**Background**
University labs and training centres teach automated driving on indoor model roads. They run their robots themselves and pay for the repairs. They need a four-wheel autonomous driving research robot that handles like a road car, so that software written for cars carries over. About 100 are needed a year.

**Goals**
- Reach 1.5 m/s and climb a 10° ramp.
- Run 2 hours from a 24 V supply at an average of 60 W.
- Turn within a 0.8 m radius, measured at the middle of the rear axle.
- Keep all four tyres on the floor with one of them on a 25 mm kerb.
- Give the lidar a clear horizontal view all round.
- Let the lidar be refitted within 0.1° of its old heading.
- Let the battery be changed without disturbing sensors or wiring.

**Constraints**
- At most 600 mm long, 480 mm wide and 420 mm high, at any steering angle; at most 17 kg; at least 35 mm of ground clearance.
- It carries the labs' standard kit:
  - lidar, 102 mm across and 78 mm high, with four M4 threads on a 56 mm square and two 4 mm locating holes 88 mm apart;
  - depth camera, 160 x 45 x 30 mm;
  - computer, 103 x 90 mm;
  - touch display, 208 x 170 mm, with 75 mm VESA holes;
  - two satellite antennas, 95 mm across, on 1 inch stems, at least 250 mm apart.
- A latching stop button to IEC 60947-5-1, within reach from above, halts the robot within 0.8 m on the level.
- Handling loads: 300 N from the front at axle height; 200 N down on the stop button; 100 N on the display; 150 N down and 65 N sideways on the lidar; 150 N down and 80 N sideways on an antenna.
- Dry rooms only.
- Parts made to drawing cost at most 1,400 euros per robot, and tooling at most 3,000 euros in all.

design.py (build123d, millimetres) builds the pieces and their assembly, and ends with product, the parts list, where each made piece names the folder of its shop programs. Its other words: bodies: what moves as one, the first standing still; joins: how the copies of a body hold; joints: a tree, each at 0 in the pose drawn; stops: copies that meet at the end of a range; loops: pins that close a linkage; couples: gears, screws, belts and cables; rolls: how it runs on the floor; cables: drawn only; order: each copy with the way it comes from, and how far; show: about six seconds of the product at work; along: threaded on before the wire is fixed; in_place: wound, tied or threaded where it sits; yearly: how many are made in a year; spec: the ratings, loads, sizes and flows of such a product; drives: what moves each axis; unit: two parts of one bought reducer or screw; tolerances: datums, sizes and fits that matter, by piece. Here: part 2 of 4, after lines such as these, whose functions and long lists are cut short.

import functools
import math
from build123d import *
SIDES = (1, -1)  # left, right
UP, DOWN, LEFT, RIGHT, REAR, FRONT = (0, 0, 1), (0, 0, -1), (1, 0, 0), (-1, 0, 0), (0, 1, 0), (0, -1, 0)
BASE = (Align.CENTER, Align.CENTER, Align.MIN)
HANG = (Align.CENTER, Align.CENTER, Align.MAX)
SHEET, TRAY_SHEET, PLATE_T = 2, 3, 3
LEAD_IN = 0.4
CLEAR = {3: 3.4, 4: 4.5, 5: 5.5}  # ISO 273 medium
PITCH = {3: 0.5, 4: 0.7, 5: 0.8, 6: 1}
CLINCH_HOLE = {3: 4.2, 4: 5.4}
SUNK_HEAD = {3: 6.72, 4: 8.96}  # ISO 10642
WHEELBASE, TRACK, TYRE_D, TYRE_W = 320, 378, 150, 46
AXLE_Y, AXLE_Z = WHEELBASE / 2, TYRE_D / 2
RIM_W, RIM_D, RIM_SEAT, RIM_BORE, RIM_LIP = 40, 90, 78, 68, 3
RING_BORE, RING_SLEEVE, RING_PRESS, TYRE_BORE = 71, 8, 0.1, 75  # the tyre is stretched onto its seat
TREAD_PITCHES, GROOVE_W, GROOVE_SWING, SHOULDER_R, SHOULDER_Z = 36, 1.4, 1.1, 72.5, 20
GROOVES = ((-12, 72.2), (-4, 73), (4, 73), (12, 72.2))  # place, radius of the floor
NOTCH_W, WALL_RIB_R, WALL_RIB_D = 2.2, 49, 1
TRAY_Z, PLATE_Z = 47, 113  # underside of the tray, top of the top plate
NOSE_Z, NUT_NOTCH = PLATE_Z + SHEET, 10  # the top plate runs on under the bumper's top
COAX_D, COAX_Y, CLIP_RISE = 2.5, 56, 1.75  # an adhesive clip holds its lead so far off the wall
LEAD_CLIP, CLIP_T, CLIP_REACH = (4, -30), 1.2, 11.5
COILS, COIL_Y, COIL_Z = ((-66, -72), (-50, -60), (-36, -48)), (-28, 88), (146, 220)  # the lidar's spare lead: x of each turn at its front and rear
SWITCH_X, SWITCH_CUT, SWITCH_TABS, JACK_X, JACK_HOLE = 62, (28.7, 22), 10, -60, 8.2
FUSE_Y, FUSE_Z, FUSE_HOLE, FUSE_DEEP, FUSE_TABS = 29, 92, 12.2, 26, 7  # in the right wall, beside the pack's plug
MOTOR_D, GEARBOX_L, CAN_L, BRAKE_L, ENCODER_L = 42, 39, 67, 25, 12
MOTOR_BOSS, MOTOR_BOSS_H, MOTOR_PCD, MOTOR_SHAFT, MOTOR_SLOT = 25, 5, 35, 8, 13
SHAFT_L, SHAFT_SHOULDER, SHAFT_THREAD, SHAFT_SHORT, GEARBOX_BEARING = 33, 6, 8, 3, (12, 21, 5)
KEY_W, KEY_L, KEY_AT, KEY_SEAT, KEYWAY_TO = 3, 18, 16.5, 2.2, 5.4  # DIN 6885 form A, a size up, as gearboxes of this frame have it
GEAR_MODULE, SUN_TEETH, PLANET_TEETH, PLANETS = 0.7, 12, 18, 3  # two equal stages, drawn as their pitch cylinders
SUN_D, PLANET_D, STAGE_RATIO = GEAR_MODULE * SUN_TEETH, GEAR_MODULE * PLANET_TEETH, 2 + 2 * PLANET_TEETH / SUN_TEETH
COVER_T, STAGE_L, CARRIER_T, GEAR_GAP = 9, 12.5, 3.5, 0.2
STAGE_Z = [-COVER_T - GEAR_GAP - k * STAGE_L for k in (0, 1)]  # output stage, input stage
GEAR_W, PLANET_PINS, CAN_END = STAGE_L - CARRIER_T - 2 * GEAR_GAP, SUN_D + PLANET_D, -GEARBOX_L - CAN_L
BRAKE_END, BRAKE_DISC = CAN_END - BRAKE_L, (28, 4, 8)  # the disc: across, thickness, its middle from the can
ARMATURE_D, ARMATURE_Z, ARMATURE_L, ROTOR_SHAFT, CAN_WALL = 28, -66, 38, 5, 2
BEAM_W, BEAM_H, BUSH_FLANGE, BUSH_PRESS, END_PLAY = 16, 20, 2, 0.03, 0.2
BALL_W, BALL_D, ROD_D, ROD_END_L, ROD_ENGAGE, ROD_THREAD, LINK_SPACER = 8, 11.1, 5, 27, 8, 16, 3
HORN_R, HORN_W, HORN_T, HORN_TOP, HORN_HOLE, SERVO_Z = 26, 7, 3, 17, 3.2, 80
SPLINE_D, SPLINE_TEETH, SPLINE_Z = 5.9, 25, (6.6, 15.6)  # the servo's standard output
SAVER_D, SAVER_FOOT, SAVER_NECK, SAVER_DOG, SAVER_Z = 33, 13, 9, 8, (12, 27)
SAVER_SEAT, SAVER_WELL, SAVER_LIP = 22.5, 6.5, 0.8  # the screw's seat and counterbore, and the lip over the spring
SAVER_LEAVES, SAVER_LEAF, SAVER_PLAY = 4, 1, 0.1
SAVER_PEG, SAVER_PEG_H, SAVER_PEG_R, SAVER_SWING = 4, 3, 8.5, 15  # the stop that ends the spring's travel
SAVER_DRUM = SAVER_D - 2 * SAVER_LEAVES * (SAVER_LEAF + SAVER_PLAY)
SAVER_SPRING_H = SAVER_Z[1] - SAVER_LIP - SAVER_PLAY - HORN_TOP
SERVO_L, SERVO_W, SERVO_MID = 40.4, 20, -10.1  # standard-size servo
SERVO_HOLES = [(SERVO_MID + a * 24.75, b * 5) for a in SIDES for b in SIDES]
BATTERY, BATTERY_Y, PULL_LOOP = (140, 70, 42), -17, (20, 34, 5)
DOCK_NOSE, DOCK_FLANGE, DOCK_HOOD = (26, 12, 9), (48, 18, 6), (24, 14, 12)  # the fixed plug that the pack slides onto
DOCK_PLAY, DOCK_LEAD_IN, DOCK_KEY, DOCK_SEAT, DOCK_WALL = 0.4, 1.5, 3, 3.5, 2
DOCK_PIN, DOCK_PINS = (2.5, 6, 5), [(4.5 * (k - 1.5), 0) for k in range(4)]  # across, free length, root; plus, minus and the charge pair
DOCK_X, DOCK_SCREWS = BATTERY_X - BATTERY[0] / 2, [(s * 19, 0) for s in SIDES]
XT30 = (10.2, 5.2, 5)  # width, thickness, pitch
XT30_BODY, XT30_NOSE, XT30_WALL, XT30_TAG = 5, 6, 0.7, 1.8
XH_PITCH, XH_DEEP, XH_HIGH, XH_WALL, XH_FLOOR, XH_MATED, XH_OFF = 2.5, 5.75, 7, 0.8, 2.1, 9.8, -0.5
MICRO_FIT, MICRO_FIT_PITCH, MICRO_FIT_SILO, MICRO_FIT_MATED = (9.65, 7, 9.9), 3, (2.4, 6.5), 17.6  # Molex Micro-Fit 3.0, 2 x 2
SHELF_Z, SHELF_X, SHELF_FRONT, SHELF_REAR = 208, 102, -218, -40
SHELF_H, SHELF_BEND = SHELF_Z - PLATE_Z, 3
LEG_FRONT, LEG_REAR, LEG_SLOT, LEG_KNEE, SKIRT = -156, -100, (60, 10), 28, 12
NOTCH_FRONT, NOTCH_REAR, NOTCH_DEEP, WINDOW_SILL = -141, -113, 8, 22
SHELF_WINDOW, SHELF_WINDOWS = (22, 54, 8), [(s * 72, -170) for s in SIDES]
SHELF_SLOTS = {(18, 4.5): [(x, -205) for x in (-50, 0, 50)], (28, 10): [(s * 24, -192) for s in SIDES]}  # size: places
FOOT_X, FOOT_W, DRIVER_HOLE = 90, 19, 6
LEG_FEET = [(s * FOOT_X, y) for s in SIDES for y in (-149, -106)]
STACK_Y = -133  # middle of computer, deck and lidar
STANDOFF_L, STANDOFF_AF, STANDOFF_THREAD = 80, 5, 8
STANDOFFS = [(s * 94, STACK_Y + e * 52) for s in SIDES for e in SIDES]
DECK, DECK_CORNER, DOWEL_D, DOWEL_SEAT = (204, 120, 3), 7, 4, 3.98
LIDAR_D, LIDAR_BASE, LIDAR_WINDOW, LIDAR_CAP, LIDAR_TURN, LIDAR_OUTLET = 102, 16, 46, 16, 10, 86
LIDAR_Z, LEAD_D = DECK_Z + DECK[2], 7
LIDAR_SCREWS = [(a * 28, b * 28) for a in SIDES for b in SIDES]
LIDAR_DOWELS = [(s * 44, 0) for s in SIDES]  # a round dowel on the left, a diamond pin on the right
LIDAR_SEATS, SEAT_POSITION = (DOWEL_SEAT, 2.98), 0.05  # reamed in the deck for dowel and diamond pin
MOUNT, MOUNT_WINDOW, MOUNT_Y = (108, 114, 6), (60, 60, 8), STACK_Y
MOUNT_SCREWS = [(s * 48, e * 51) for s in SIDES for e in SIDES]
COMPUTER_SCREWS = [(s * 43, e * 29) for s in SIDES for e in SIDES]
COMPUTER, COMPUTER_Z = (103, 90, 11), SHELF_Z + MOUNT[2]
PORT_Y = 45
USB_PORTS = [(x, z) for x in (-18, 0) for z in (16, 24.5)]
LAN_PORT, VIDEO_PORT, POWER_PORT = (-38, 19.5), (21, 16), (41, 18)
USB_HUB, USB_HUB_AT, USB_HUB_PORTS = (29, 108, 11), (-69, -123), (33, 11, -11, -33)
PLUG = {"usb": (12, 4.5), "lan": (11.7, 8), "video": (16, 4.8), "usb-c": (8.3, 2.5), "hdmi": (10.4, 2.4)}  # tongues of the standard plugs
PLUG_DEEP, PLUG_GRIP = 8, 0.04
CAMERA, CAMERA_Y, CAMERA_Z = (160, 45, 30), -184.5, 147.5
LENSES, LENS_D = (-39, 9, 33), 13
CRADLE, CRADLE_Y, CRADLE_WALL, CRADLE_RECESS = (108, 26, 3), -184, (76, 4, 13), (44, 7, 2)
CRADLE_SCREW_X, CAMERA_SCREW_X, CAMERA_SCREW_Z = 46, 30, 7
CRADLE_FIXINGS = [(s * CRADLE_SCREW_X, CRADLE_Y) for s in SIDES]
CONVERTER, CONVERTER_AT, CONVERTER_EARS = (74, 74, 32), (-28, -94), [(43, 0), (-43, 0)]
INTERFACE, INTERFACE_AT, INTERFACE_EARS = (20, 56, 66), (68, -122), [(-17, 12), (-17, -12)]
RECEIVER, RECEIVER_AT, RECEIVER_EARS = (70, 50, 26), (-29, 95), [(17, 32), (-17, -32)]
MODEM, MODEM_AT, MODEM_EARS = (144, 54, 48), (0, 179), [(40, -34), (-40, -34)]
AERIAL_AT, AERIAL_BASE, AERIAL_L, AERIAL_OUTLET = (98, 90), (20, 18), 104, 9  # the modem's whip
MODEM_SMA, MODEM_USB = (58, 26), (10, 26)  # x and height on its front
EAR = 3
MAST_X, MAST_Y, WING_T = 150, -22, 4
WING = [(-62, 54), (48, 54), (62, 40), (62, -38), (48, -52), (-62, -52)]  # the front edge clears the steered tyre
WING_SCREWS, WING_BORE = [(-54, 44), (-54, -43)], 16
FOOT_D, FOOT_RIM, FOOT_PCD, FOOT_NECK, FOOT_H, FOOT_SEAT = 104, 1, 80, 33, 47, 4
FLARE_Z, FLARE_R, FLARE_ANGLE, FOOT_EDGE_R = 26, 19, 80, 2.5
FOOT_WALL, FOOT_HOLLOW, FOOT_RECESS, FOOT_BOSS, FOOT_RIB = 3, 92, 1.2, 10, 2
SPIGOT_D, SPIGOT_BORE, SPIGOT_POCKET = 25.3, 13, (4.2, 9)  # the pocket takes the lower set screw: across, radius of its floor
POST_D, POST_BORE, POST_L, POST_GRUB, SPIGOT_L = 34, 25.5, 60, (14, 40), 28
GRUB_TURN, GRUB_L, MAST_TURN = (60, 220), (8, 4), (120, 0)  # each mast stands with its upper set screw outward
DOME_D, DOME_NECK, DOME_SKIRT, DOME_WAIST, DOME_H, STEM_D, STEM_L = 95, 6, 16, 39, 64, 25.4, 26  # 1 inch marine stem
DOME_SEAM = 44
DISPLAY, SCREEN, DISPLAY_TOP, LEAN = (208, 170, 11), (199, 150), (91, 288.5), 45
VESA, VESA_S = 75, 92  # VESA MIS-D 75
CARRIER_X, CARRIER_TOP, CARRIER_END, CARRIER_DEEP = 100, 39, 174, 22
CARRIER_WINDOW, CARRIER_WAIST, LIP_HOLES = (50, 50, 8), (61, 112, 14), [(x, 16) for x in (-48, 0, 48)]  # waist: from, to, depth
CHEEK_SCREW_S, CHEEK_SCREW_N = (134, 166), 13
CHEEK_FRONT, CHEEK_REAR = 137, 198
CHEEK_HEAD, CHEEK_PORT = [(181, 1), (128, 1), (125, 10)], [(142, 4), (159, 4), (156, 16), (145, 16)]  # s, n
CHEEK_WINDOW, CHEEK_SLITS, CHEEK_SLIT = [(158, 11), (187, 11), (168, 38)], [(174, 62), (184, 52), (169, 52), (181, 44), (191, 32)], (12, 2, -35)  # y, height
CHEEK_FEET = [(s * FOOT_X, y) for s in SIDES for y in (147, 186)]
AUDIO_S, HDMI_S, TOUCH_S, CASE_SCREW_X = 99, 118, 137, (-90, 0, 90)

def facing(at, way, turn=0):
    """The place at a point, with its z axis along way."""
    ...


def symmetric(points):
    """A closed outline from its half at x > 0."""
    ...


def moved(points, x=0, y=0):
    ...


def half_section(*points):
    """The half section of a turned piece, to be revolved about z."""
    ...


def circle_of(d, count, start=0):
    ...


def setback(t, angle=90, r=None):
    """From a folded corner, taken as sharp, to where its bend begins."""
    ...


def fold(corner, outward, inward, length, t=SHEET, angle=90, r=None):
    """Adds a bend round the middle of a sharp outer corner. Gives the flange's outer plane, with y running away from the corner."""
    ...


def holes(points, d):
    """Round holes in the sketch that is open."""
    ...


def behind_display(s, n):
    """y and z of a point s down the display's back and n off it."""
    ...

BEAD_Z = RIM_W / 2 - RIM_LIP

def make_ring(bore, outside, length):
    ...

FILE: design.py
# ---------------------------------------------------------------- shelf, deck and mounts


def make_computer_shelf():
    """Steel, for the narrow necks of its legs. Its top lies on z = 0."""
    back, leg_y = setback(SHEET, r=SHELF_BEND), (LEG_FRONT + LEG_REAR) / 2
    with BuildPart() as shelf:
        with BuildSketch():
            with Locations((0, (SHELF_FRONT + SHELF_REAR) / 2)):
                Rectangle(2 * (SHELF_X - back), SHELF_REAR - SHELF_FRONT)
            with Locations(*SHELF_WINDOWS):
                RectangleRounded(*SHELF_WINDOW, mode=Mode.SUBTRACT)
            for size, places in SHELF_SLOTS.items():
                with Locations(*places):
                    SlotOverall(*size, mode=Mode.SUBTRACT)
            holes(STANDOFFS, CLEAR[3])
            holes(LEG_FEET, DRIVER_HOLE)  # the driver reaches the feet through these
            holes([(x, y + MOUNT_Y) for x, y in MOUNT_SCREWS], CLINCH_HOLE[3])
        extrude(amount=-SHEET)
        for s in SIDES:
            for a, b in ((SHELF_FRONT, NOTCH_FRONT), (NOTCH_REAR, SHELF_REAR)):
                fold((s * SHELF_X, (a + b) / 2, 0), (s, 0, 0), DOWN, b - a, r=SHELF_BEND)
            with BuildSketch(Plane.YZ.offset(s * SHELF_X)) as side:
                Polygon((SHELF_FRONT, -back), (SHELF_FRONT, -SKIRT), (LEG_FRONT, -LEG_KNEE), (LEG_FRONT, back - SHELF_H), (LEG_REAR, back - SHELF_H),
                        (LEG_REAR, -LEG_KNEE), (SHELF_REAR, -SKIRT), (SHELF_REAR, -back), (NOTCH_REAR, -back), (NOTCH_REAR, -NOTCH_DEEP), (LEG_REAR - 2, -WINDOW_SILL + 7),
                        (LEG_REAR - 5, -WINDOW_SILL), (LEG_FRONT + 3, -WINDOW_SILL), (LEG_FRONT, -WINDOW_SILL + 7), (NOTCH_FRONT, -NOTCH_DEEP), (NOTCH_FRONT, -back), align=None)
                fillet(side.vertices().filter_by(lambda v: -LEG_KNEE - 1 < v.Y < -NOTCH_DEEP - 1), 3)
                with Locations((leg_y, -LEG_KNEE - LEG_SLOT[0] / 2 + 1)):
                    SlotOverall(*LEG_SLOT, rotation=90, mode=Mode.SUBTRACT)
            extrude(amount=-s * SHEET)
            fold((s * SHELF_X, leg_y, -SHELF_H), DOWN, (-s, 0, 0), LEG_REAR - LEG_FRONT, r=SHELF_BEND)
            with BuildSketch(Plane.XY.offset(-SHELF_H)):
                with Locations((s * (SHELF_X - (back + FOOT_W) / 2), leg_y)):
                    Rectangle(FOOT_W - back, LEG_REAR - LEG_FRONT)
                holes(LEG_FEET, CLEAR[4])
            extrude(amount=SHEET)
    return shelf.part


def make_computer_mount():
    with BuildPart() as mount:
        with BuildSketch():
            RectangleRounded(*MOUNT[:2], 3)
            RectangleRounded(*MOUNT_WINDOW, mode=Mode.SUBTRACT)  # room for the drive under the computer
            holes(MOUNT_SCREWS, CLEAR[3])
        extrude(amount=MOUNT[2])
        with Locations(*[facing((x, y, 0), DOWN) for x, y in COMPUTER_SCREWS]):
            CounterSinkHole(CLEAR[3] / 2, SUNK_HEAD[3] / 2, counter_sink_angle=90)
    return mount.part


def make_deck_standoff():
    with BuildPart() as standoff:
        with BuildSketch():
            RegularPolygon(STANDOFF_AF / 2, 6, major_radius=False)
        extrude(amount=STANDOFF_L)
        with Locations(facing((0, 0, STANDOFF_L), UP), facing((0, 0, 0), DOWN)):
            Hole(3 / 2, STANDOFF_THREAD)
            Hole((3 - PITCH[3]) / 2, STANDOFF_THREAD + 2)
    return standoff.part


def make_lidar_deck():
    with BuildPart() as deck:
        with BuildSketch():
            RectangleRounded(*DECK[:2], DECK_CORNER)
            holes([(x, y - STACK_Y) for x, y in STANDOFFS], CLEAR[3])
            holes(LIDAR_SCREWS, CLEAR[4])
            for at, seat in zip(LIDAR_DOWELS, LIDAR_SEATS):
                holes([at], seat)
        extrude(amount=DECK[2])
    return deck.part


def make_camera_cradle():
    with BuildPart() as cradle:
        with BuildSketch():
            RectangleRounded(*CRADLE[:2], 3)
            holes(moved(CRADLE_FIXINGS, y=-CRADLE_Y), CLEAR[4])
        extrude(amount=CRADLE[2])
        with BuildSketch(Plane.XZ.offset(CRADLE[1] / 2)) as wall:
            Rectangle(CRADLE_WALL[0], CRADLE_WALL[2], align=(Align.CENTER, Align.MIN))
            fillet(wall.vertices().group_by(Axis.Y)[-1], 4)
            holes([(s * CAMERA_SCREW_X, CAMERA_SCREW_Z) for s in SIDES], CLEAR[3])
        extrude(amount=-CRADLE_WALL[1])
        with BuildSketch(Plane.XZ.offset(CRADLE[1] / 2)):
            with Locations((0, CAMERA_SCREW_Z)):
                RectangleRounded(*CRADLE_RECESS)
        extrude(amount=-1.2, mode=Mode.SUBTRACT)
    return cradle.part


def make_display_carrier():
    """Its face toward the display lies on z = 0, and y runs down the slope."""
    back = setback(SHEET)
    top, (near, far, waist) = CARRIER_TOP + back, CARRIER_WAIST
    ramp = CARRIER_DEEP - waist
    with BuildPart() as carrier:
        with BuildSketch():
            with Locations((0, (top + CARRIER_END) / 2)):
                Rectangle(2 * (CARRIER_X - back), CARRIER_END - top)
            with Locations((0, VESA_S)):
                with GridLocations(VESA, VESA, 2, 2):
                    Circle(CLEAR[4] / 2, mode=Mode.SUBTRACT)
                RectangleRounded(*CARRIER_WINDOW, mode=Mode.SUBTRACT)
        extrude(amount=-SHEET)
        with BuildSketch(fold((0, CARRIER_TOP, 0), FRONT, DOWN, 2 * (CARRIER_X - back))) as lip:
            with Locations((0, (back + CARRIER_DEEP) / 2)):
                Rectangle(2 * (CARRIER_X - back), CARRIER_DEEP - back)
            fillet(lip.vertices().group_by(Axis.Y)[-1], 6)
            holes(LIP_HOLES, CLEAR[3])
        extrude(amount=SHEET)
        for s in SIDES:
            fold((s * CARRIER_X, (top + CARRIER_END) / 2, 0), (s, 0, 0), DOWN, CARRIER_END - top)
            with BuildSketch(Plane.YZ.offset(s * CARRIER_X)) as side:
                Polygon((top, -back), (top, -CARRIER_DEEP), (near, -CARRIER_DEEP), (near + ramp, -waist), (far, -waist),
                        (far + ramp, -CARRIER_DEEP), (CARRIER_END, -CARRIER_DEEP), (CARRIER_END, -back), align=None)
                fillet(side.vertices().filter_by(lambda v: v.Y < -back - 1), 3)
                holes([(at, -CHEEK_SCREW_N) for at in CHEEK_SCREW_S], CLINCH_HOLE[4])
            extrude(amount=-s * SHEET)
    return carrier.part


def make_cheek(s):
    """A side cheek of the display's stand. Its outer face lies on x = 0, its sole on z = 0."""
    back, middle = setback(SHEET), (CHEEK_FRONT + CHEEK_REAR) / 2
    on = lambda at, n: (behind_display(at, n)[0], behind_display(at, n)[1] - PLATE_Z)
    with BuildPart() as cheek:
        with BuildSketch(Plane.YZ) as side:
            Polygon((CHEEK_FRONT, back), (CHEEK_REAR, back), *(on(*at) for at in CHEEK_HEAD), align=None)
            fillet(side.vertices().filter_by(lambda v: v.Y > 2 * back), 3)
            with BuildSketch(mode=Mode.PRIVATE) as windows:
                Polygon(*CHEEK_WINDOW, align=None)
                Polygon(*(on(*at) for at in CHEEK_PORT), align=None)
                fillet(windows.vertices(), 1.5)
            add(windows.sketch, mode=Mode.SUBTRACT)
            with Locations(*CHEEK_SLITS):
                SlotOverall(*CHEEK_SLIT, mode=Mode.SUBTRACT)
            holes([on(at, CHEEK_SCREW_N) for at in CHEEK_SCREW_S], CLEAR[4])
        extrude(amount=-s * SHEET)
        fold((0, middle, 0), DOWN, (-s, 0, 0), CHEEK_REAR - CHEEK_FRONT)
        with BuildSketch():
            with Locations((-s * (back + FOOT_W) / 2, middle)):
                Rectangle(FOOT_W - back, CHEEK_REAR - CHEEK_FRONT)
            holes([(x - s * (CARRIER_X + SHEET), y) for x, y in CHEEK_FEET if x * s > 0], CLEAR[4])
        extrude(amount=SHEET)
    return cheek.part


def make_left_cheek():
    return make_cheek(1)


def make_right_cheek():
    return make_cheek(-1)


FOOT_HOLES = circle_of(FOOT_PCD, 3, 90)


def make_antenna_shelf(s):
    with BuildPart() as wing:
        with BuildSketch() as outline:
            Polygon(*[(s * x, y) for x, y in WING], align=None)
            fillet(outline.vertices(), 2)
            holes(FOOT_HOLES, CLINCH_HOLE[4])
            holes([(0, 0)], WING_BORE)
        extrude(amount=WING_T)
        with Locations(*[(s * x, y, WING_T) for x, y in WING_SCREWS]):
            CounterSinkHole(CLEAR[4] / 2, SUNK_HEAD[4] / 2, counter_sink_angle=90)
    return wing.part


def make_left_antenna_shelf():
    return make_antenna_shelf(1)


def make_right_antenna_shelf():
    return make_antenna_shelf(-1)


def flare(wall):
    """The foot's curve from its neck down to its flange, wall inside the skin."""
    return JernArc((FOOT_NECK / 2 - wall, FLARE_Z), (0, -1), FLARE_R + wall, FLARE_ANGLE)


def foot_hollow():
    """The room inside the antenna's foot, which the lead runs through."""
    neck, bore, step = FOOT_NECK / 2 - FOOT_WALL, SPIGOT_BORE / 2, FOOT_H - FOOT_WALL
    with BuildPart(mode=Mode.PRIVATE) as hollow:
        with BuildSketch(Plane.XZ):
            with BuildLine():
                curve = flare(FOOT_WALL)
                Polyline(curve @ 1, (FOOT_HOLLOW / 2, FOOT_RECESS), (FOOT_HOLLOW / 2, 0), (0, 0), (0, FOOT_H + SPIGOT_L), (bore, FOOT_H + SPIGOT_L), (bore, step), (neck, step - neck + bore), curve @ 0)
            make_face()
        revolve(axis=Axis.Z)
        with Locations(*FOOT_HOLES):
            Cylinder(FOOT_BOSS / 2, 2 * FOOT_SEAT, align=BASE, mode=Mode.SUBTRACT)
        with BuildSketch():  # ribs from the bosses to the flare
            with PolarLocations(FOOT_PCD / 2 - FOOT_BOSS / 4, len(FOOT_HOLES), 90):
                Rectangle((FOOT_PCD - FOOT_NECK - FOOT_BOSS) / 2, FOOT_RIB, align=(Align.MAX, Align.CENTER))
        extrude(amount=FLARE_Z, mode=Mode.SUBTRACT)
    return hollow.part


def make_antenna_foot():
    top, spigot = FOOT_H + SPIGOT_L, SPIGOT_D / 2
    with BuildPart() as foot:
        with BuildSketch(Plane.XZ):
            with BuildLine():
                curve = flare(0)
                edge = JernArc((FOOT_D / 2, FOOT_RIM), (0, 1), FOOT_EDGE_R, FLARE_ANGLE)
                Polyline(curve @ 0, (FOOT_NECK / 2, FOOT_H), (spigot, FOOT_H), (spigot, top - 1), (spigot - 1, top), (0, top), (0, 0), (FOOT_D / 2, 0), edge @ 0)
                Line(curve @ 1, edge @ 1)
            make_face()
        revolve(axis=Axis.Z)
        add(foot_hollow(), mode=Mode.SUBTRACT)
        with Locations(*[(x, y, FOOT_SEAT + 5) for x, y in FOOT_HOLES]):
            CounterBoreHole(CLEAR[4] / 2, 4.3, 5)
        with Locations(Rot(0, 0, GRUB_TURN[0]) * facing((spigot, 0, FOOT_H + POST_GRUB[0]), LEFT)):
            Hole(SPIGOT_POCKET[0] / 2, spigot - SPIGOT_POCKET[1])
    return foot.part


def make_antenna_post():
    with BuildPart() as post:
        revolve(half_section((POST_BORE / 2, 0, LEAD_IN), (POST_D / 2, 0, LEAD_IN), (POST_D / 2, POST_L, LEAD_IN), (POST_BORE / 2, POST_L, LEAD_IN)), Axis.Z)
        for z, turn in zip(POST_GRUB, GRUB_TURN):
            with Locations(Rot(0, 0, turn) * facing((POST_D / 2, 0, z), LEFT)):
                Hole(4 / 2, POST_D / 4)
    return post.part


# ---------------------------------------------------------------- bought units


def zigzag(z, floor):
    """One groove of the tread."""
    def corners(k):
        turn, lean = math.pi * k / TREAD_PITCHES, GROOVE_SWING * (-1) ** k / AXLE_Z
        return [Vector(r * math.cos(turn), r * math.sin(turn), z + lean * r + e * GROOVE_W / 2) for r, e in ((floor, -1), (AXLE_Z + 2, -1), (AXLE_Z + 2, 1), (floor, 1))]
    rows = [corners(k) for k in range(2 * TREAD_PITCHES)]
    return Solid(Shell([Face(Wire.make_polygon([a[i - 1], a[i], b[i], b[i - 1]])) for a, b in zip(rows, rows[1:] + rows[:1]) for i in range(4)]))


def make_tyre():  # 6 x 2 inch airless tyre
    bead, lip = BEAD_Z, RIM_D / 2 + 0.3
    with BuildPart() as tyre:
        with BuildSketch(Plane.XZ):
            with BuildLine():
                Polyline((lip, bead), (TYRE_BORE / 2, bead), (TYRE_BORE / 2, -bead), (lip, -bead))
                for s in SIDES:
                    Line((lip, s * bead), (lip, s * (bead + 2)))
                    ThreePointArc((lip, s * (bead + 2)), (52, s * (TYRE_W / 2 - 0.9)), (60, s * (TYRE_W / 2 - 0.4)))
                    Polyline((60, s * (TYRE_W / 2 - 0.4)), (60.4, s * (TYRE_W / 2 + 0.2)), (61.4, s * (TYRE_W / 2 + 0.1)), (61.8, s * (TYRE_W / 2 - 0.6)))  # kerb rib
                    ThreePointArc((61.8, s * (TYRE_W / 2 - 0.6)), (67.5, s * (TYRE_W / 2 - 1.3)), (SHOULDER_R, s * SHOULDER_Z))
                ThreePointArc((SHOULDER_R, SHOULDER_Z), (AXLE_Z, 0), (SHOULDER_R, -SHOULDER_Z))
            make_face()
            with Locations(*[(WALL_RIB_R, s * (TYRE_W / 2 - 2.05)) for s in SIDES]):
                Circle(WALL_RIB_D / 2)  # fitting line beside the rim
        revolve(axis=Axis.Z)
        add([zigzag(z, floor) for z, floor in GROOVES], mode=Mode.SUBTRACT)
        with BuildPart(mode=Mode.PRIVATE) as notch:
            with BuildSketch(Plane.XZ):
                for s in SIDES:
                    Polygon((62.5, s * 23), (63.5, s * 21.2), (70.5, s * 19), (75, s * 15.5), (75, s * 23), align=None)
            extrude(amount=NOTCH_W / 2, both=True)
        with PolarLocations(0, TREAD_PITCHES, 180 / TREAD_PITCHES):
            add(notch.part, mode=Mode.SUBTRACT)
    return tyre.part


def make_gearbox():
    """Front cover with its boss, ring gear and motor flange."""
    ring, seat, wide = SUN_D / 2 + PLANET_D, GEARBOX_BEARING[1] / 2, GEARBOX_BEARING[2]
    with BuildPart() as gearbox:
        revolve(half_section((seat, MOTOR_BOSS_H), (MOTOR_BOSS / 2 - 0.02, MOTOR_BOSS_H, LEAD_IN), (MOTOR_BOSS / 2 - 0.02, 0), (MOTOR_D / 2, 0, 0.6), (MOTOR_D / 2, -GEARBOX_L, LEAD_IN),
                             (5, -GEARBOX_L), (5, 4 - GEARBOX_L), (ring, 4 - GEARBOX_L), (ring, -COVER_T), (seat, -COVER_T), (seat, wide - COVER_T), (seat - 1, wide - COVER_T), (seat - 1, 0), (seat, 0)), Axis.Z)
        with BuildSketch(Plane.XY.offset(-COVER_T), Plane.XY.offset(4 - GEARBOX_L)):  # the joints between the three
            Circle(MOTOR_D / 2)
            Circle(MOTOR_D / 2 - 0.4, mode=Mode.SUBTRACT)
        extrude(amount=0.5, mode=Mode.SUBTRACT)
        with PolarLocations(MOTOR_PCD / 2, 4, 0):
            Hole(4 / 2, 8)
    return gearbox.part


def planet_carrier(z):
    """Adds a carrier's disc below z, with the pins for its planets."""
    with Locations((0, 0, z)):
        Cylinder(PLANET_PINS / 2 + 4, CARRIER_T, align=HANG)
        with PolarLocations(PLANET_PINS / 2, PLANETS):
            Cylinder(2, STAGE_L - GEAR_GAP, align=HANG)


def make_input_carrier():
    """It carries the sun of the output stage."""
    with BuildPart() as carrier:
        planet_carrier(STAGE_Z[1])
        with Locations((0, 0, STAGE_Z[1])):
            Cylinder(SUN_D / 2, GEAR_W + GEAR_GAP, align=BASE)
    return carrier.part


def make_motor_rotor():
    """Pinion, armature, commutator, the brake's disc and the encoder's magnet on one shaft."""
    tip = STAGE_Z[1] - CARRIER_T - GEAR_GAP
    with BuildPart() as rotor:
        with Locations((0, 0, ARMATURE_Z)):
            Cylinder(ARMATURE_D / 2, ARMATURE_L)
            with PolarLocations(ARMATURE_D / 2, 12):
                Box(4, 1.6, ARMATURE_L, mode=Mode.SUBTRACT)
            Cylinder(ARMATURE_D / 2 - 2.5, ARMATURE_L + 9)  # windings
        with Locations((0, 0, tip)):
            Cylinder(SUN_D / 2, GEAR_W, align=HANG)
            Cylinder(ROTOR_SHAFT / 2, tip - BRAKE_END + 5, align=HANG)
        with Locations((0, 0, CAN_END + 5)):
            Cylinder(6, 10, align=BASE)
        with Locations((0, 0, CAN_END - BRAKE_DISC[2])):
            Cylinder(BRAKE_DISC[0] / 2, BRAKE_DISC[1])
        with Locations((0, 0, BRAKE_END - 2)):
            Cylinder(7, 3, align=HANG)
    return rotor.part


def make_motor_can():
    """The steel can with its end shields and brushes."""
    with BuildPart() as can:
        with Locations((0, 0, CAN_END)):
            Cylinder(MOTOR_D / 2, CAN_L, align=BASE)
        chamfer(can.edges().filter_by(GeomType.CIRCLE), LEAD_IN)
        with Locations((0, 0, CAN_END + CAN_L / 2)):
            Cylinder(MOTOR_D / 2 - CAN_WALL, CAN_L - 6, mode=Mode.SUBTRACT)
        with Locations((0, 0, CAN_END + 3)):
            with PolarLocations(11.1, 2):
                Box(10, 5, 10, align=BASE)
        Hole(ROTOR_SHAFT / 2 + 0.03)
    return can.part


def make_motor_magnet():
    with BuildPart() as magnet:
        with BuildSketch(Plane.XZ):
            with Locations((ARMATURE_D / 2 + 0.5, ARMATURE_Z)):
                Rectangle(MOTOR_D / 2 - CAN_WALL - ARMATURE_D / 2 - 0.5, ARMATURE_L + 4, align=(Align.MIN, Align.CENTER))
        revolve(axis=Axis.Z, revolution_arc=140)
    return magnet.part


def make_motor_brake():
    """Its springs clamp the disc on the rotor's shaft, and current frees it. It is drawn free."""
    bore, room = ROTOR_SHAFT / 2 + 0.5, BRAKE_DISC[0] / 2 + 0.5
    low, top = (CAN_END - BRAKE_DISC[2] + e * (BRAKE_DISC[1] / 2 + 0.2) for e in (-1, 1))
    with BuildPart() as brake:
        revolve(half_section((bore, BRAKE_END), (bore, low), (room, low), (room, top), (bore, top), (bore, CAN_END),
                             (MOTOR_D / 2, CAN_END, LEAD_IN), (MOTOR_D / 2, BRAKE_END, LEAD_IN)), Axis.Z)
    return brake.part


def make_encoder():
    """The cap, with the Hall board in its floor and the outlet in which the motor's and the encoder's leads are moulded."""
    with BuildPart() as encoder:
        with Locations((0, 0, BRAKE_END)):
            Cylinder(MOTOR_D / 2 - 2, ENCODER_L, align=HANG)
            with PolarLocations(MOTOR_D / 2 - 2, 1):
                Box(8, 12, ENCODER_L, align=HANG)
            Cylinder(MOTOR_D / 2 - 7, ENCODER_L - 4, align=HANG, mode=Mode.SUBTRACT)
        with Locations((0, 0, BRAKE_END + 4 - ENCODER_L)):
            with PolarLocations(9, 2, 0, 180):
                Box(1.6, 4, 6, align=BASE)
    return encoder.part


def key_outline():
    with BuildSketch(Plane.YZ.offset(KEY_SEAT)) as outline:
        with Locations((0, KEY_AT)):
            SlotOverall(KEY_L, KEY_W, rotation=90)
    return outline.sketch


def make_motor_shaft():
    journal = GEARBOX_BEARING[0] / 2 - 0.03
    with BuildPart() as shaft:
        revolve(half_section((0, STAGE_Z[0]), (journal, STAGE_Z[0]), (journal, SHAFT_SHOULDER), (MOTOR_SHAFT / 2, SHAFT_SHOULDER), (MOTOR_SHAFT / 2, SHAFT_L, 0.5), (0, SHAFT_L)), Axis.Z)
        planet_carrier(STAGE_Z[0])
        extrude(key_outline(), KEY_W, mode=Mode.SUBTRACT)
        with Locations((0, 0, SHAFT_L)):
            Hole(3 / 2, SHAFT_THREAD)
    return shaft.part


def make_key():
    with BuildPart() as key:
        extrude(key_outline(), KEY_W)
    return key.part


def make_servo():
    with BuildPart() as servo:
        with BuildSketch(Plane.XY.offset(-26.7)):
            with Locations((SERVO_MID, 0)):
                RectangleRounded(SERVO_L, SERVO_W, 1)
        extrude(amount=36.7)
        with BuildSketch():
            with Locations((SERVO_MID, 0)):
                RectangleRounded(54.5, SERVO_W, 1.6)
            holes(SERVO_HOLES, 4.4)
        extrude(amount=2.5)
        with BuildSketch(Plane.XY.offset(10)):
            Circle(6.5)
            with Locations((-8, 0)):
                Circle(5)
        extrude(amount=1.6)
        with Locations((0, 0, 11.6)):
            Hole(3, 5)
    return servo.part


def spline_outline():
    with BuildSketch(Plane.XY.offset(SPLINE_Z[0])) as outline:
        tips, roots = circle_of(SPLINE_D, SPLINE_TEETH), circle_of(SPLINE_D - 0.6, SPLINE_TEETH, 180 / SPLINE_TEETH)
        Polygon(*(at for pair in zip(tips, roots) for at in pair), align=None)
    return outline.sketch


def make_servo_output():
    with BuildPart() as output:
        extrude(spline_outline(), SPLINE_Z[1] - SPLINE_Z[0])
        with Locations((0, 0, SPLINE_Z[0])):
            Cylinder(SPLINE_D / 2, SAVER_Z[0] - SPLINE_Z[0] - 0.2, align=BASE)
        with Locations((0, 0, SPLINE_Z[1])):
            Hole(3 / 2, 7)
    return output.part


def saver_dog(z, inner):
    """The outline of a dog between the spring's ends."""
    with BuildSketch(Plane.XY.offset(z)) as dog:
        Circle(SAVER_D / 2 - SAVER_PLAY)
        Circle(inner / 2, mode=Mode.SUBTRACT)
        Rectangle(SAVER_DOG, SAVER_D, align=(Align.CENTER, Align.MAX), mode=Mode.INTERSECT)
    return dog.sketch


def make_saver_hub():
    """The servo saver's splined middle. The arm turns on its neck, and only the spring ties the two until the arm's peg meets an end of the slot."""
    low, top = SAVER_Z
    under, over, lip = HORN_TOP - HORN_T, HORN_TOP, top - SAVER_LIP
    with BuildPart() as hub:
        revolve(half_section((CLEAR[3] / 2, low), (SAVER_FOOT / 2, low), (SAVER_FOOT / 2, under), (SAVER_NECK / 2, under), (SAVER_NECK / 2, over), (SAVER_DRUM / 2, over), (SAVER_DRUM / 2, lip),
                             (SAVER_D / 2, lip), (SAVER_D / 2, top, LEAD_IN), (SAVER_WELL / 2, top), (SAVER_WELL / 2, SAVER_SEAT), (CLEAR[3] / 2, SAVER_SEAT)), Axis.Z)
        extrude(spline_outline(), SPLINE_Z[1] - SPLINE_Z[0], mode=Mode.SUBTRACT)
        extrude(saver_dog(lip, SAVER_DRUM), -SAVER_SPRING_H / 2)
        with BuildSketch(Plane.XY.offset(over)):
            with BuildLine(mode=Mode.PRIVATE) as swing:
                CenterArc((0, 0), SAVER_PEG_R, 90 - SAVER_SWING, 2 * SAVER_SWING)
            SlotArc(swing.wire(), SAVER_PEG + SAVER_PLAY)
        extrude(amount=SAVER_PEG_H + SAVER_PLAY, mode=Mode.SUBTRACT)
    return hub.part


def make_servo_horn():
    """The servo saver's arm, with the usual M3 hole."""
    with BuildPart() as horn:
        with BuildSketch(Plane.XY.offset(HORN_TOP)):
            Circle(SAVER_D / 2)
            with Locations((0, -HORN_R / 2)):
                SlotCenterToCenter(HORN_R, HORN_W, rotation=90)
            holes([(0, 0)], SAVER_NECK + 0.06)
            holes([(0, -HORN_R)], HORN_HOLE)
        extrude(amount=-HORN_T)
        extrude(saver_dog(HORN_TOP, SAVER_DRUM + 2 * SAVER_PLAY), SAVER_SPRING_H / 2)
        with Locations((0, SAVER_PEG_R, HORN_TOP)):
            Cylinder(SAVER_PEG / 2, SAVER_PEG_H, align=BASE)
    return horn.part


def make_saver_spring():
    """Nested slit rings, spread onto the dogs of hub and arm, which they grip between their ends; a knock spreads them further."""
    with BuildPart() as spring:
        with BuildSketch(Plane.XY.offset(HORN_TOP)):
            for k in range(SAVER_LEAVES):
                outer = SAVER_D / 2 - k * (SAVER_LEAF + SAVER_PLAY)
                Circle(outer)
                Circle(outer - SAVER_LEAF, mode=Mode.SUBTRACT)
            with Locations((0, (SAVER_D + SAVER_DRUM) / 4)):
                Rectangle(SAVER_LEAF, (SAVER_D - SAVER_DRUM) / 2 - SAVER_LEAF)  # the rings are drawn as one pack
            Rectangle(SAVER_DOG - PLUG_GRIP, SAVER_D, align=(Align.CENTER, Align.MAX), mode=Mode.SUBTRACT)  # as fitted: free, the slit is about 2 wide
        extrude(amount=SAVER_SPRING_H)
    return spring.part


def make_rod_end():
    with BuildPart() as body:
        Cylinder(8, 6)
        fillet(body.edges().filter_by(GeomType.CIRCLE), 0.9)
        with BuildSketch(Plane.YZ.offset(ROD_END_L)):
            Circle(4.4)
        extrude(amount=6.8 - ROD_END_L)
        with BuildSketch(Plane.YZ.offset(ROD_END_L)):
            RegularPolygon(4.5, 6, major_radius=False)
        extrude(amount=-4)
        with Locations(facing((ROD_END_L, 0, 0), LEFT)):
            Hole(ROD_D / 2, 11)
        Sphere(BALL_D / 2 + 0.03, mode=Mode.SUBTRACT)
    return body.part


def make_rod_end_ball():
    with BuildPart() as ball:
        Sphere(BALL_D / 2)
        Box(2 * BALL_D, 2 * BALL_D, BALL_W, mode=Mode.INTERSECT)
        Hole(ROD_D / 2)
    return ball.part


def make_bush(bore, outside, length, flange):
    with BuildPart() as bush:
        revolve(half_section((bore / 2, BUSH_FLANGE, 0.3), (flange / 2, BUSH_FLANGE), (flange / 2, 0), ((outside + BUSH_PRESS) / 2, 0),
                             ((outside + BUSH_PRESS) / 2, BUSH_FLANGE - length, 0.3), (bore / 2, BUSH_FLANGE - length)), Axis.Z)
    return bush.part


def make_inner_ring(bore, outside, width, split):
    return make_ring(bore, split, width)


def make_outer_ring(bore, outside, width, split):
    with BuildPart() as ring:
        revolve(half_section((split / 2 + 0.05, 0.3), (outside / 2 - 2, 0.3), (outside / 2 - 2, 0), (outside / 2, 0, 0.3), (outside / 2, width, 0.3),
                             (outside / 2 - 2, width), (outside / 2 - 2, width - 0.3), (split / 2 + 0.05, width - 0.3)), Axis.Z)
    return ring.part

def dock_outline(place, play=0):
    """The keyed section of the battery plug's nose."""
    with BuildSketch(place) as outline:
        Rectangle(DOCK_NOSE[0] + 2 * play, DOCK_NOSE[1] + 2 * play)
        chamfer(outline.vertices().group_by(Axis.Y)[-1], DOCK_KEY)
    return outline.sketch


def make_battery():
    """A slide-in pack. Its socket lies in the far end, beside the cells; the pins' sprung sleeves are left out"""
    end = Plane.YZ.offset(-BATTERY[0] / 2).shift_origin((-BATTERY[0] / 2, 0, BATTERY[2] / 2))
    with BuildPart() as battery:
        Box(*BATTERY, align=BASE)
        fillet(battery.edges(), 4)
        extrude(dock_outline(end, DOCK_PLAY), DOCK_NOSE[2] + DOCK_PLAY, mode=Mode.SUBTRACT)
        chamfer(battery.faces().sort_by(Axis.X)[0].inner_wires()[0].edges(), 1)
        extrude(dock_outline(end.offset(DOCK_PLAY), -DOCK_WALL - DOCK_PLAY), DOCK_NOSE[2])
        with BuildSketch(end):
            with Locations(*DOCK_PINS):
                Circle((DOCK_PIN[0] - PLUG_GRIP) / 2)
        extrude(amount=DOCK_PIN[1] + 1, mode=Mode.SUBTRACT)
    return battery.part


def make_pull_loop():
    """Webbing, bonded to the pack's case. It lies flat under the hatch, and swings out for a finger."""
    wide, long, thick = PULL_LOOP
    with BuildPart() as loop:
        with BuildSketch(Plane.YZ):
            with Locations((0, thick / 2)):
                SlotOverall(long, thick)
                SlotOverall(long - 2, thick - 2, mode=Mode.SUBTRACT)
        extrude(amount=wide / 2, both=True)
    return loop.part


def make_battery_plug():
    """The pack stops on its flange, at z = 0. The nose shrouds the pins and meets the pack first, and the leads leave the hood sideways."""
    with BuildPart() as plug:
        extrude(dock_outline(Plane.XY), DOCK_NOSE[2])
        chamfer(plug.edges().group_by(Axis.Z)[-1], DOCK_LEAD_IN)
        extrude(dock_outline(Plane.XY, -DOCK_WALL), DOCK_NOSE[2], mode=Mode.SUBTRACT)
        with BuildSketch():
            RectangleRounded(*DOCK_FLANGE[:2], 3)
        extrude(amount=-DOCK_FLANGE[2])
        with BuildSketch(Plane.XY.offset(-DOCK_FLANGE[2])):
            RectangleRounded(*DOCK_HOOD[:2], 1)
        extrude(amount=-DOCK_HOOD[2])
        chamfer(plug.edges().group_by(Axis.Z)[0], 0.5)
        with Locations(*DOCK_SCREWS):
            CounterBoreHole(CLEAR[3] / 2, 3.1, DOCK_SEAT, DOCK_FLANGE[2])
        with Locations(*DOCK_PINS):
            Cylinder((DOCK_PIN[0] - PLUG_GRIP) / 2, DOCK_PIN[2], align=HANG, mode=Mode.SUBTRACT)
    return plug.part


def make_plug_pin():
    d, free, root = DOCK_PIN
    with BuildPart() as pin:
        with Locations((0, 0, -root)):
            Cylinder(d / 2, root + free, align=BASE)
        fillet(pin.edges().sort_by(Axis.Z)[-1], 1)
    return pin.part


def socket(kind, place):
    """Sinks the mouth of a standard socket into the part that is open."""
    with Locations(place):
        Box(*PLUG[kind], PLUG_DEEP, align=HANG, mode=Mode.SUBTRACT)


def port(at, way):
    """The place of a plug that lies flat and leaves along way."""
    return Plane(at, x_dir=Vector(UP).cross(Vector(way)), z_dir=way).location


def ears(points, width=14):
    """Adds the mounting ears of a boxed unit."""
    with BuildSketch() as outline:
        for x, y in points:
            across = abs(y) > abs(x) + 10 or abs(y) > 30
            with Locations((x, y - math.copysign(5, y)) if across else (x - math.copysign(5, x), y)):
                SlotCenterToCenter(10, width, rotation=90 * across)
        holes(points, CLEAR[4])
    extrude(outline.sketch, EAR)


def make_lidar_base():
    with BuildPart() as base:
        Cylinder(LIDAR_D / 2, LIDAR_BASE, align=BASE)
        chamfer(base.edges().sort_by(Axis.Z)[0], 1)
        with Locations(*[facing((x, y, 0), DOWN) for x, y in LIDAR_SCREWS]):
            Hole(4 / 2, 9)
        with Locations(*[facing((x, y, 0), DOWN) for x, y in LIDAR_DOWELS]):
            Hole((DOWEL_D + 0.05) / 2, 6)
        with Locations((0, 0, LIDAR_BASE)):
            Cylinder(6, 30, align=BASE)  # the spindle with the motor's stator
    return base.part


def make_lidar_outlet():
    with BuildPart() as outlet:
        with Locations(Rot(0, 0, LIDAR_TURN) * facing((0, LIDAR_D / 2, LIDAR_BASE / 2), REAR)):
            Cylinder(6.5, 8, align=BASE)
            Cone(5.5, 4.6, LIDAR_OUTLET - LIDAR_D / 2, align=BASE)
    return outlet.part


def make_lidar_window():
    with BuildPart() as window:
        with Locations((0, 0, LIDAR_BASE)):
            Cylinder(LIDAR_D / 2 - 0.4, LIDAR_WINDOW, align=BASE)
        Hole(LIDAR_D / 2 - 3)
    return window.part


def make_lidar_cap():
    low, top = LIDAR_BASE + LIDAR_WINDOW, LIDAR_BASE + LIDAR_WINDOW + LIDAR_CAP
    with BuildPart() as cap:
        revolve(half_section((0, low), (LIDAR_D / 2, low), (LIDAR_D / 2, top - 2.5, 1), (LIDAR_D / 2 - 7, top), (8, top), (7.5, top - 0.5), (0, top - 0.5)), Axis.Z)
        with Locations((0, 0, top - 5)):
            with PolarLocations(LIDAR_D / 2, 20):
                Box(7, 4.5, 6, align=BASE, mode=Mode.SUBTRACT)
    return cap.part


def make_lidar_rotor():  # lens frame with the laser and receiver boards
    with BuildPart() as rotor:
        with Locations((0, 0, LIDAR_BASE + 0.1)):
            Cylinder(44, 5, align=BASE)
            Box(60, 54, 42, align=BASE)
        with Locations(*[facing((s * 15, -27, LIDAR_BASE + 25), FRONT) for s in SIDES]):
            Cylinder(13, 6, align=BASE)
        with Locations((0, 0, LIDAR_BASE)):
            Cylinder(6.05, 30.1, align=BASE, mode=Mode.SUBTRACT)
    return rotor.part


def make_camera():
    wide, deep, high = CAMERA
    face, sole = Plane.XZ.offset(deep / 2), NOSE_Z + CRADLE[2] - CAMERA_Z
    toe = CRADLE_Y - CRADLE[1] / 2 + CRADLE_WALL[1] - CAMERA_Y
    with BuildPart() as camera:
        with BuildSketch(face):
            SlotOverall(wide, high)
        extrude(amount=-deep)
        fillet(camera.edges().group_by(Axis.Y)[-1], 5)
        fillet(camera.edges().group_by(Axis.Y)[0], 1)
        with BuildSketch(face):
            SlotOverall(wide - 5, high - 5)
        extrude(amount=-1, mode=Mode.SUBTRACT)
        with BuildSketch(face):
            with Locations(*[(x, 1) for x in LENSES]):
                Circle(LENS_D / 2)
            with Locations((-26, 6), (-26, -4)):
                Circle(1.3)
            with Locations(*[(s * 62, 0) for s in SIDES]):
                Circle(0.7)
        extrude(amount=-3.5, mode=Mode.SUBTRACT)
        with Locations(*[(s * wide / 2, 3, 0) for s in SIDES]):
            Box(1, deep, 0.8, mode=Mode.SUBTRACT)  # seam of the two shells
        with BuildSketch(Plane.XY.offset(sole)):
            with Locations((0, toe)):
                RectangleRounded(CRADLE_WALL[0] - 2, 28, 3, align=(Align.CENTER, Align.MIN))
        extrude(amount=8.5)
        with Locations((0, toe + 15, sole)):
            Box(36, 16, -sole - high / 2, align=BASE)
        with Locations(*[facing((s * CAMERA_SCREW_X, toe, NOSE_Z + CAMERA_SCREW_Z - CAMERA_Z), FRONT) for s in SIDES]):
            Hole(3 / 2, 8)
    return camera.part


def make_camera_lens():
    with BuildPart() as lens:
        Cylinder(LENS_D / 2, 1, align=BASE)
        with Locations((0, 0, 1)):
            Cone(4, 2.5, 1, align=BASE)
    return lens.part


def make_computer_base():
    with BuildPart() as base:
        with BuildSketch():
            RectangleRounded(*COMPUTER[:2], 2)
        extrude(amount=COMPUTER[2])
        with Locations((0, 5, COMPUTER[2])):
            Box(100, 80, 1.6, align=HANG, mode=Mode.SUBTRACT)
        with Locations(*[facing((x, y, 0), DOWN) for x, y in COMPUTER_SCREWS]):
            Hole(3 / 2, 8)
    return base.part


def make_computer_board():
    top = COMPUTER[2]
    with BuildPart() as board:
        with Locations((0, 5, top)):
            Box(99.6, 79.6, 1.6, align=HANG)
        with Locations((-46, -9, top)):  # 40-pin header
            Box(5, 51, 2.5, align=BASE)
            with GridLocations(2.54, 2.54, 2, 20):
                Box(0.7, 0.7, 8.5, align=BASE)
        with Locations((0, 8, top)):  # module socket
            Box(72, 7, 6, align=BASE)
        with Locations(*[(s * 31, -31, top) for s in SIDES]):
            Cylinder(2.5, 6, align=BASE)
        with Locations((45, -8, top), (45, 10, top), (-25, 20, top), (14, 20, top)):
            Box(6, 12, 4, align=BASE)
    return board.part


def make_computer_module():
    with BuildPart() as module:
        with Locations((0, -17, COMPUTER[2] + 6)):
            Box(69.6, 46, 1.2, align=BASE)
            Box(56, 36, 3, align=BASE)
        with Locations(*[(s * 32, -37, COMPUTER[2] + 6) for s in SIDES]):
            Cylinder(2, 2.6, align=BASE)
    return module.part


def make_computer_cooler():
    low, top = COMPUTER[2] + 9, COMPUTER[2] + 25
    with BuildPart() as cooler:
        with Locations((0, -16, low)):
            Box(58, 39, top - low, align=BASE)
        with Locations((0, -16, low + 2)):
            with GridLocations(50, 5, 2, 7):
                Box(10, 3.2, 11.5, align=BASE, mode=Mode.SUBTRACT)  # between the fins
        with BuildSketch(Plane.XY.offset(top)):  # 35 mm fan
            with Locations((1, -16)):
                Circle(17)
                Circle(11, mode=Mode.SUBTRACT)
        extrude(amount=-7, mode=Mode.SUBTRACT)
        with Locations((1, -16, top - 7)):
            with PolarLocations(13.2, 11):
                Box(6.4, 0.8, 5, rotation=(0, 0, 25), align=BASE)
    return cooler.part


def make_computer_ports():
    top = COMPUTER[2]
    with BuildPart() as ports:
        for x, wide, deep, high in ((LAN_PORT[0], 16, 21, 16), (USB_PORTS[0][0], 14.5, 17, 17.5), (USB_PORTS[2][0], 14.5, 17, 17.5), (VIDEO_PORT[0], 18.5, 14, 9), (POWER_PORT[0], 9, 14, 12)):
            with Locations((x, PORT_Y - deep / 2, top)):
                Box(wide, deep, high, align=BASE)
        with Locations((1, PORT_Y - 7, top)):
            Box(80, 10, 1, align=BASE)
        for kind, (x, z) in (("lan", LAN_PORT), ("video", VIDEO_PORT), *(("usb", at) for at in USB_PORTS)):
            socket(kind, port((x, PORT_Y, z), REAR))
        with Locations(port((POWER_PORT[0], PORT_Y, POWER_PORT[1]), REAR)):
            Hole(5.5 / 2, PLUG_DEEP)
    return ports.part


def make_usb_hub():
    wide, long, high = USB_HUB
    with BuildPart() as hub:
        with BuildSketch():
            RectangleRounded(wide, long, 4)
        extrude(amount=high)
        chamfer(hub.edges().group_by(Axis.Z)[-1], 0.8)
        with Locations((2, 0, high)):
            Box(4, long, 4, align=HANG, mode=Mode.SUBTRACT)  # its own lead lies in this channel
        with Locations((2, -long / 2, 0)):
            Box(4, 6, high, align=BASE, mode=Mode.SUBTRACT)  # which runs on down the front end
        for y in USB_HUB_PORTS:
            socket("usb", port((-wide / 2, y, high / 2), RIGHT))
    return hub.part


def make_converter():
    wide, long, high = CONVERTER
    with BuildPart() as converter:
        Box(wide, long - 12, high - 7, align=BASE)
        Box(wide, long, 2, align=BASE)
        with BuildSketch(*[Plane.YZ.offset(6 * k - wide / 2) for k in range(13)]) as fin:
            Rectangle(long - 1, high, align=(Align.CENTER, Align.MIN))
            fillet(fin.vertices().group_by(Axis.Y)[-1], 7)
        extrude(amount=2)
        ears(CONVERTER_EARS, 12)
    return converter.part


def make_interface_box():
    with BuildPart() as box:
        Box(*INTERFACE, align=BASE)
        fillet(box.edges().filter_by(Axis.Z), 2)
        ears(INTERFACE_EARS)
        socket("lan", port((0, INTERFACE[1] / 2, 34), REAR))
        with Locations(port((0, INTERFACE[1] / 2, 16), REAR)):
            Hole(5.5 / 2, PLUG_DEEP)
        with Locations(port((0, INTERFACE[1] / 2, 54), REAR)):
            Cylinder(6.5, 10, align=BASE)
    return box.part


def make_receiver():
    with BuildPart() as receiver:
        with BuildSketch():
            RectangleRounded(*RECEIVER[:2], 5)
        extrude(amount=RECEIVER[2])
        chamfer(receiver.edges().group_by(Axis.Z)[-1], 1.5)
        ears(RECEIVER_EARS)
        with Locations(*[port((x, -RECEIVER[1] / 2, 16), FRONT) for x in (-7, 7)]):
            Cylinder(4, 12, align=BASE)  # SMA sockets with their plugs
    return receiver.part


def make_lamp():
    with BuildPart() as lamp:
        Cylinder(3, 4, align=BASE)
        fillet(lamp.edges().sort_by(Axis.Z)[-1], 2.5)
    return lamp.part


def make_modem():
    wide, long, high = MODEM
    with BuildPart() as modem:
        with Locations((0, 0, 4)):
            Box(wide, long, high - 4, align=BASE)
        fillet(modem.edges().filter_by(Axis.X), 3)
        with Locations(*[(x, 0) for x, _ in MODEM_EARS]):
            Box(14, long - 2, 4, align=BASE)
        ears(MODEM_EARS)
        with Locations(port((MODEM_SMA[0], -long / 2, MODEM_SMA[1]), FRONT)):
            Cylinder(4, 12, align=BASE)  # SMA socket with the aerial's plug
    return modem.part


def make_aerial():
    wide, high = AERIAL_BASE
    with BuildPart() as aerial:
        revolve(half_section((0, 0), (wide / 2, 0), (wide / 2, high - 5, 1), (4.5, high), (3, AERIAL_L, 1.5), (0, AERIAL_L)), Axis.Z)
        with Locations(facing((0, 0, 0), DOWN)):
            Hole(4 / 2, 8)
    return aerial.part


def make_display():
    wide, high, thick = DISPLAY
    with BuildPart() as display:
        with Locations((0, high / 2)):
            Box(*DISPLAY, align=BASE)
        chamfer(display.edges(), 0.5)
        with Locations((0, high / 2 - 4, thick)):
            Box(*SCREEN, 1, align=HANG, mode=Mode.SUBTRACT)
        with Locations(*[facing((a * VESA / 2, VESA_S + b * VESA / 2, 0), DOWN) for a in SIDES for b in SIDES]):
            Hole(4 / 2, 7)
        with Locations(*[facing((x, 0, 4), FRONT) for x in CASE_SCREW_X]):  # the sunk heads of the case's screws
            Hole(2.1, 0.4)
            Box(2.2, 0.6, 1.3, align=HANG, mode=Mode.SUBTRACT)
            Box(0.6, 2.2, 1.3, align=HANG, mode=Mode.SUBTRACT)
        with Locations(*[facing((-wide / 2, 28 + 11 * k, thick / 2), RIGHT) for k in range(5)]):
            Cylinder(2.2, 1.2, align=BASE)  # menu keys
        with Locations(facing((-wide / 2, AUDIO_S, thick / 2), RIGHT)):
            Hole(3.5 / 2, PLUG_DEEP)  # 3.5 mm audio socket
        for kind, s in (("hdmi", HDMI_S), ("usb-c", TOUCH_S)):
            socket(kind, port((-wide / 2, s, thick / 2), RIGHT))
    return display.part


def make_screen():
    with BuildPart() as screen:
        with Locations((0, DISPLAY[1] / 2 - 4, DISPLAY[2] - 1)):
            Box(SCREEN[0] - 2.4, SCREEN[1] - 2.4, 0.8, align=BASE)
    return screen.part


def make_antenna():
    with BuildPart() as antenna:
        with BuildSketch(Plane.XZ) as section:
            with BuildLine():
                Polyline((0, DOME_H), (0, 8 - STEM_L), (8, 8 - STEM_L), (8, -STEM_L), (STEM_D / 2 - 0.6, -STEM_L), (STEM_D / 2, 0.6 - STEM_L), (STEM_D / 2, 0),
                         (POST_D / 2 + 0.5, 0), (POST_D / 2 + 4, DOME_NECK), (DOME_D / 2, DOME_SKIRT), (DOME_D / 2 - 1, DOME_WAIST))
                TangentArc((0, DOME_H), (DOME_D / 2 - 1, DOME_WAIST), tangent=(1, 0))
            make_face()
            fillet(section.vertices().filter_by(lambda v: v.X > POST_D), 2.5)
            with Locations((DOME_SEAM, DOME_SKIRT - 1)):
                Rectangle(0.6, 2, mode=Mode.SUBTRACT)  # seam between radome and base
        revolve(axis=Axis.Z)
    return antenna.part


def make_plug(kind, wide, high, long, tail):
    """A moulded plug. The socket's mouth lies on z = 0, and the lead leaves at z = long + tail."""
    with BuildPart() as plug:
        with BuildSketch():
            RectangleRounded(wide, high, min(2, high / 2 - 0.5))
        extrude(amount=long)
        with Locations((0, 0, long)):
            Cone(high / 2 - 0.5, high / 2 - 1.2, tail, align=BASE)
        with BuildSketch(*[Plane.XY.offset(long + z) for z in range(2, tail - 1, 3)]):  # grooves of the bend relief
            Circle(high / 2)
            Circle(high / 2 - 1.7, mode=Mode.SUBTRACT)
        extrude(amount=1, mode=Mode.SUBTRACT)
        if kind == "usb":
            with Locations(*[(s * wide / 2, 0, long - z) for s in SIDES for z in range(3, 15, 3)]):  # finger grip
                Box(1.2, high, 1.2, mode=Mode.SUBTRACT)
        if kind in PLUG:
            Box(PLUG[kind][0], PLUG[kind][1] + PLUG_GRIP, PLUG_DEEP, align=HANG)
        else:
            Cylinder((5.5 + PLUG_GRIP) / 2, PLUG_DEEP, align=HANG)
    return plug.part


def make_angled_plug():
    with BuildPart() as plug:
        with BuildSketch():
            with Locations((0, -3)):
                RectangleRounded(18, 18, 3)
        extrude(amount=13)
        Box(PLUG["hdmi"][0], PLUG["hdmi"][1] + PLUG_GRIP, PLUG_DEEP, align=HANG)
    return plug.part


def make_coupling():
    """The round connector in the lidar's lead."""
    with BuildPart() as coupling:
        revolve(half_section((LEAD_D / 2, -11), (7, -11, 0.6), (7, 1, 0.6), (6, 1), (6, 2.5), (7, 2.5, 0.6), (7, 11, 0.6), (LEAD_D / 2, 11)), Axis.Z)
        with Locations((0, 0, -9.5)):
            with PolarLocations(7, 18):
                Box(0.8, 0.9, 9, align=BASE, mode=Mode.SUBTRACT)  # flutes of the locking ring
    return coupling.part


def xt30_outline(inset=0):
    with BuildSketch() as outline:
        Rectangle(XT30[0] - 2 * inset, XT30[1] - 2 * inset)
        chamfer(outline.vertices().group_by(Axis.X)[0], XT30[1] / 4)  # the key
    return outline.sketch


def make_xt30(shrouded):
    """One half of an XT30 pair, with its back on z = 0; pins and tags are left out"""
    with BuildPart() as half:
        extrude(xt30_outline(), XT30_BODY + XT30_NOSE * shrouded)
        with BuildSketch(Plane.XY.offset(XT30_BODY)):
            add(xt30_outline(XT30_WALL - PLUG_GRIP / 2 * (not shrouded)))
        extrude(amount=XT30_NOSE, mode=Mode.SUBTRACT if shrouded else Mode.ADD)
    return half.part


def xh_outline(poles, grip=0):
    """A JST XH plug's section, with its two key ribs."""
    with BuildSketch(Plane.XY.offset(XH_FLOOR)) as outline:
        with Locations((0, XH_OFF)):
            Rectangle(XH_PITCH * (poles + 1) - 2 * XH_WALL, XH_DEEP - 2 * XH_WALL + grip)
        with Locations((0, XH_OFF + XH_DEEP / 2 - XH_WALL)):
            with GridLocations(XH_PITCH * (poles - 1), 0, 2, 1):
                Rectangle(1, 2 * XH_WALL)
    return outline.sketch


def make_xh_socket(poles):
    with BuildPart() as shell:  # its pins are left out
        with Locations((0, XH_OFF)):
            Box(XH_PITCH * (poles + 1), XH_DEEP, XH_HIGH, align=BASE)
        extrude(xh_outline(poles), XH_HIGH, mode=Mode.SUBTRACT)
    return shell.part


def make_xh_plug(poles):
    with BuildPart() as plug:
        extrude(xh_outline(poles, PLUG_GRIP), XH_MATED - XH_FLOOR)
        with Locations((0, XH_OFF, XH_MATED)):
            Box(XH_PITCH * (poles + 1), XH_DEEP - 2 * XH_WALL, 1, align=HANG)  # the ledge that it is pulled by
    return plug.part


def micro_fit_silos(grip=0):
    """The four contact silos of a Micro-Fit plug. Two have their corners cut, as a key."""
    wide, deep = MICRO_FIT_SILO
    with BuildSketch(Plane.XY.offset(MICRO_FIT[2] - deep)) as silos:
        with GridLocations(MICRO_FIT_PITCH, MICRO_FIT_PITCH, 2, 2):
            Rectangle(wide + grip, wide)
        chamfer([v for silo in silos.faces() if silo.center().X * silo.center().Y > 0 for v in silo.vertices().group_by(Axis.Y)[0]], 0.6)
    return silos.sketch


def make_stop_socket():
    with BuildPart() as shell:  # its pins and the latch's barb are left out
        Box(*MICRO_FIT, align=BASE)
        extrude(micro_fit_silos(), MICRO_FIT_SILO[1], mode=Mode.SUBTRACT)
    return shell.part


def make_stop_plug():
    _, deep, high = MICRO_FIT
    with BuildPart() as plug:
        extrude(micro_fit_silos(PLUG_GRIP), MICRO_FIT_SILO[1])
        with Locations((0, 0, high)):
            Box(deep, deep, MICRO_FIT_MATED - high, align=BASE)
        with Locations((0, deep / 2 + 1, high + 2)):  # the latch's rocker, on its web
            Box(3.4, 2, 1)
            with Locations((0, 1.2)):
                Box(3.4, 1, 11)
    return plug.part


def make_cable_clip(d, closed=False):
    """Its sticky face lies on z = 0, and the lead runs along x below it. closed: a mount with a cable tie through it."""
    with BuildPart() as clip:
        Box(12, 12, 1, align=HANG)
        with BuildSketch(Plane.YZ):
            with Locations((0, -CLIP_RISE - d / 2)):
                Circle(d / 2 + CLIP_T)
                Circle(d / 2, mode=Mode.SUBTRACT)
                if not closed:
                    Rectangle(0.7 * d, d, align=(Align.CENTER, Align.MAX), mode=Mode.SUBTRACT)
        extrude(amount=3, both=True)
    return clip.part


def make_lead_clip():
    """A P-clip, drawn closed. The lead runs along x."""
    r = LEAD_D / 2 + CLIP_T
    with BuildPart() as clip:
        with BuildSketch(Plane.YZ):
            Rectangle(CLIP_REACH + 5, 2 * CLIP_T, align=(Align.MIN, Align.MIN))
            with Locations((0, r)):
                Circle(r)
                Circle(LEAD_D / 2, mode=Mode.SUBTRACT)
        extrude(amount=5, both=True)
        with Locations((0, CLIP_REACH, 2 * CLIP_T)):
            Hole(4.4 / 2)
    return clip.part


def make_coil_tie():
    """Drawn round the three turns of the lidar's spare lead."""
    span = (sum(COILS[-1]) - sum(COILS[0])) / 2
    with BuildPart() as tie:
        with BuildSketch(Plane.XZ):
            SlotCenterToCenter(span, LEAD_D + 2 * CLIP_T)
            SlotCenterToCenter(span, LEAD_D, mode=Mode.SUBTRACT)
        extrude(amount=1.8, both=True)
        with Locations((0, 0, -LEAD_D / 2)):
            Box(6.4, 6.2, 4.6, align=HANG)
    return tie.part


def tabs(deep, pitch, wide):
    """Adds the two terminals of a panel part."""
    with Locations(*[(s * pitch / 2, 0, -deep) for s in SIDES]):
        Box(0.8, wide, 6, align=HANG)


def make_main_switch():
    long, wide = SWITCH_CUT[0] - 0.3, SWITCH_CUT[1] - 0.3
    with BuildPart() as switch:
        Box(31, 25, 2.2, align=BASE)
        Box(long, wide, 17, align=HANG)
        with BuildSketch(Plane.XZ):  # snap wedges
            Polygon(*symmetric([(long / 2 + 0.7, -TRAY_SHEET), (long / 2, -11)]), align=None)
        extrude(amount=5, both=True)
        with Locations(Location((0, 0, 1), (0, 8, 0))):
            Box(long - 3, wide - 2, 3.5, align=BASE)
        with Locations((0, 0, -17), (SWITCH_TABS, 0, -17)):
            Box(0.8, 6.3, 9, align=HANG)
    return switch.part


def make_fuse_holder():
    with BuildPart() as holder:
        revolve(half_section((0, -FUSE_DEEP), (5.5, -FUSE_DEEP), (5.5, -11), (6, -11), (6, 0), (8, 0), (8, 2), (6.5, 2), (6.5, 10, 1), (0, 10)), Axis.Z)
        tabs(FUSE_DEEP, FUSE_TABS, 4.8)
    return holder.part


def make_charge_socket():
    with BuildPart() as jack:
        revolve(half_section((0, -9), (3.25, -9), (3.25, -8), (4, -8), (4, 0), (5, 0), (5, 2), (2.85, 2), (2.85, -7), (1, -7), (1, 0), (0, 0)), Axis.Z)
        tabs(9, 4, 2.5)
    return jack.part
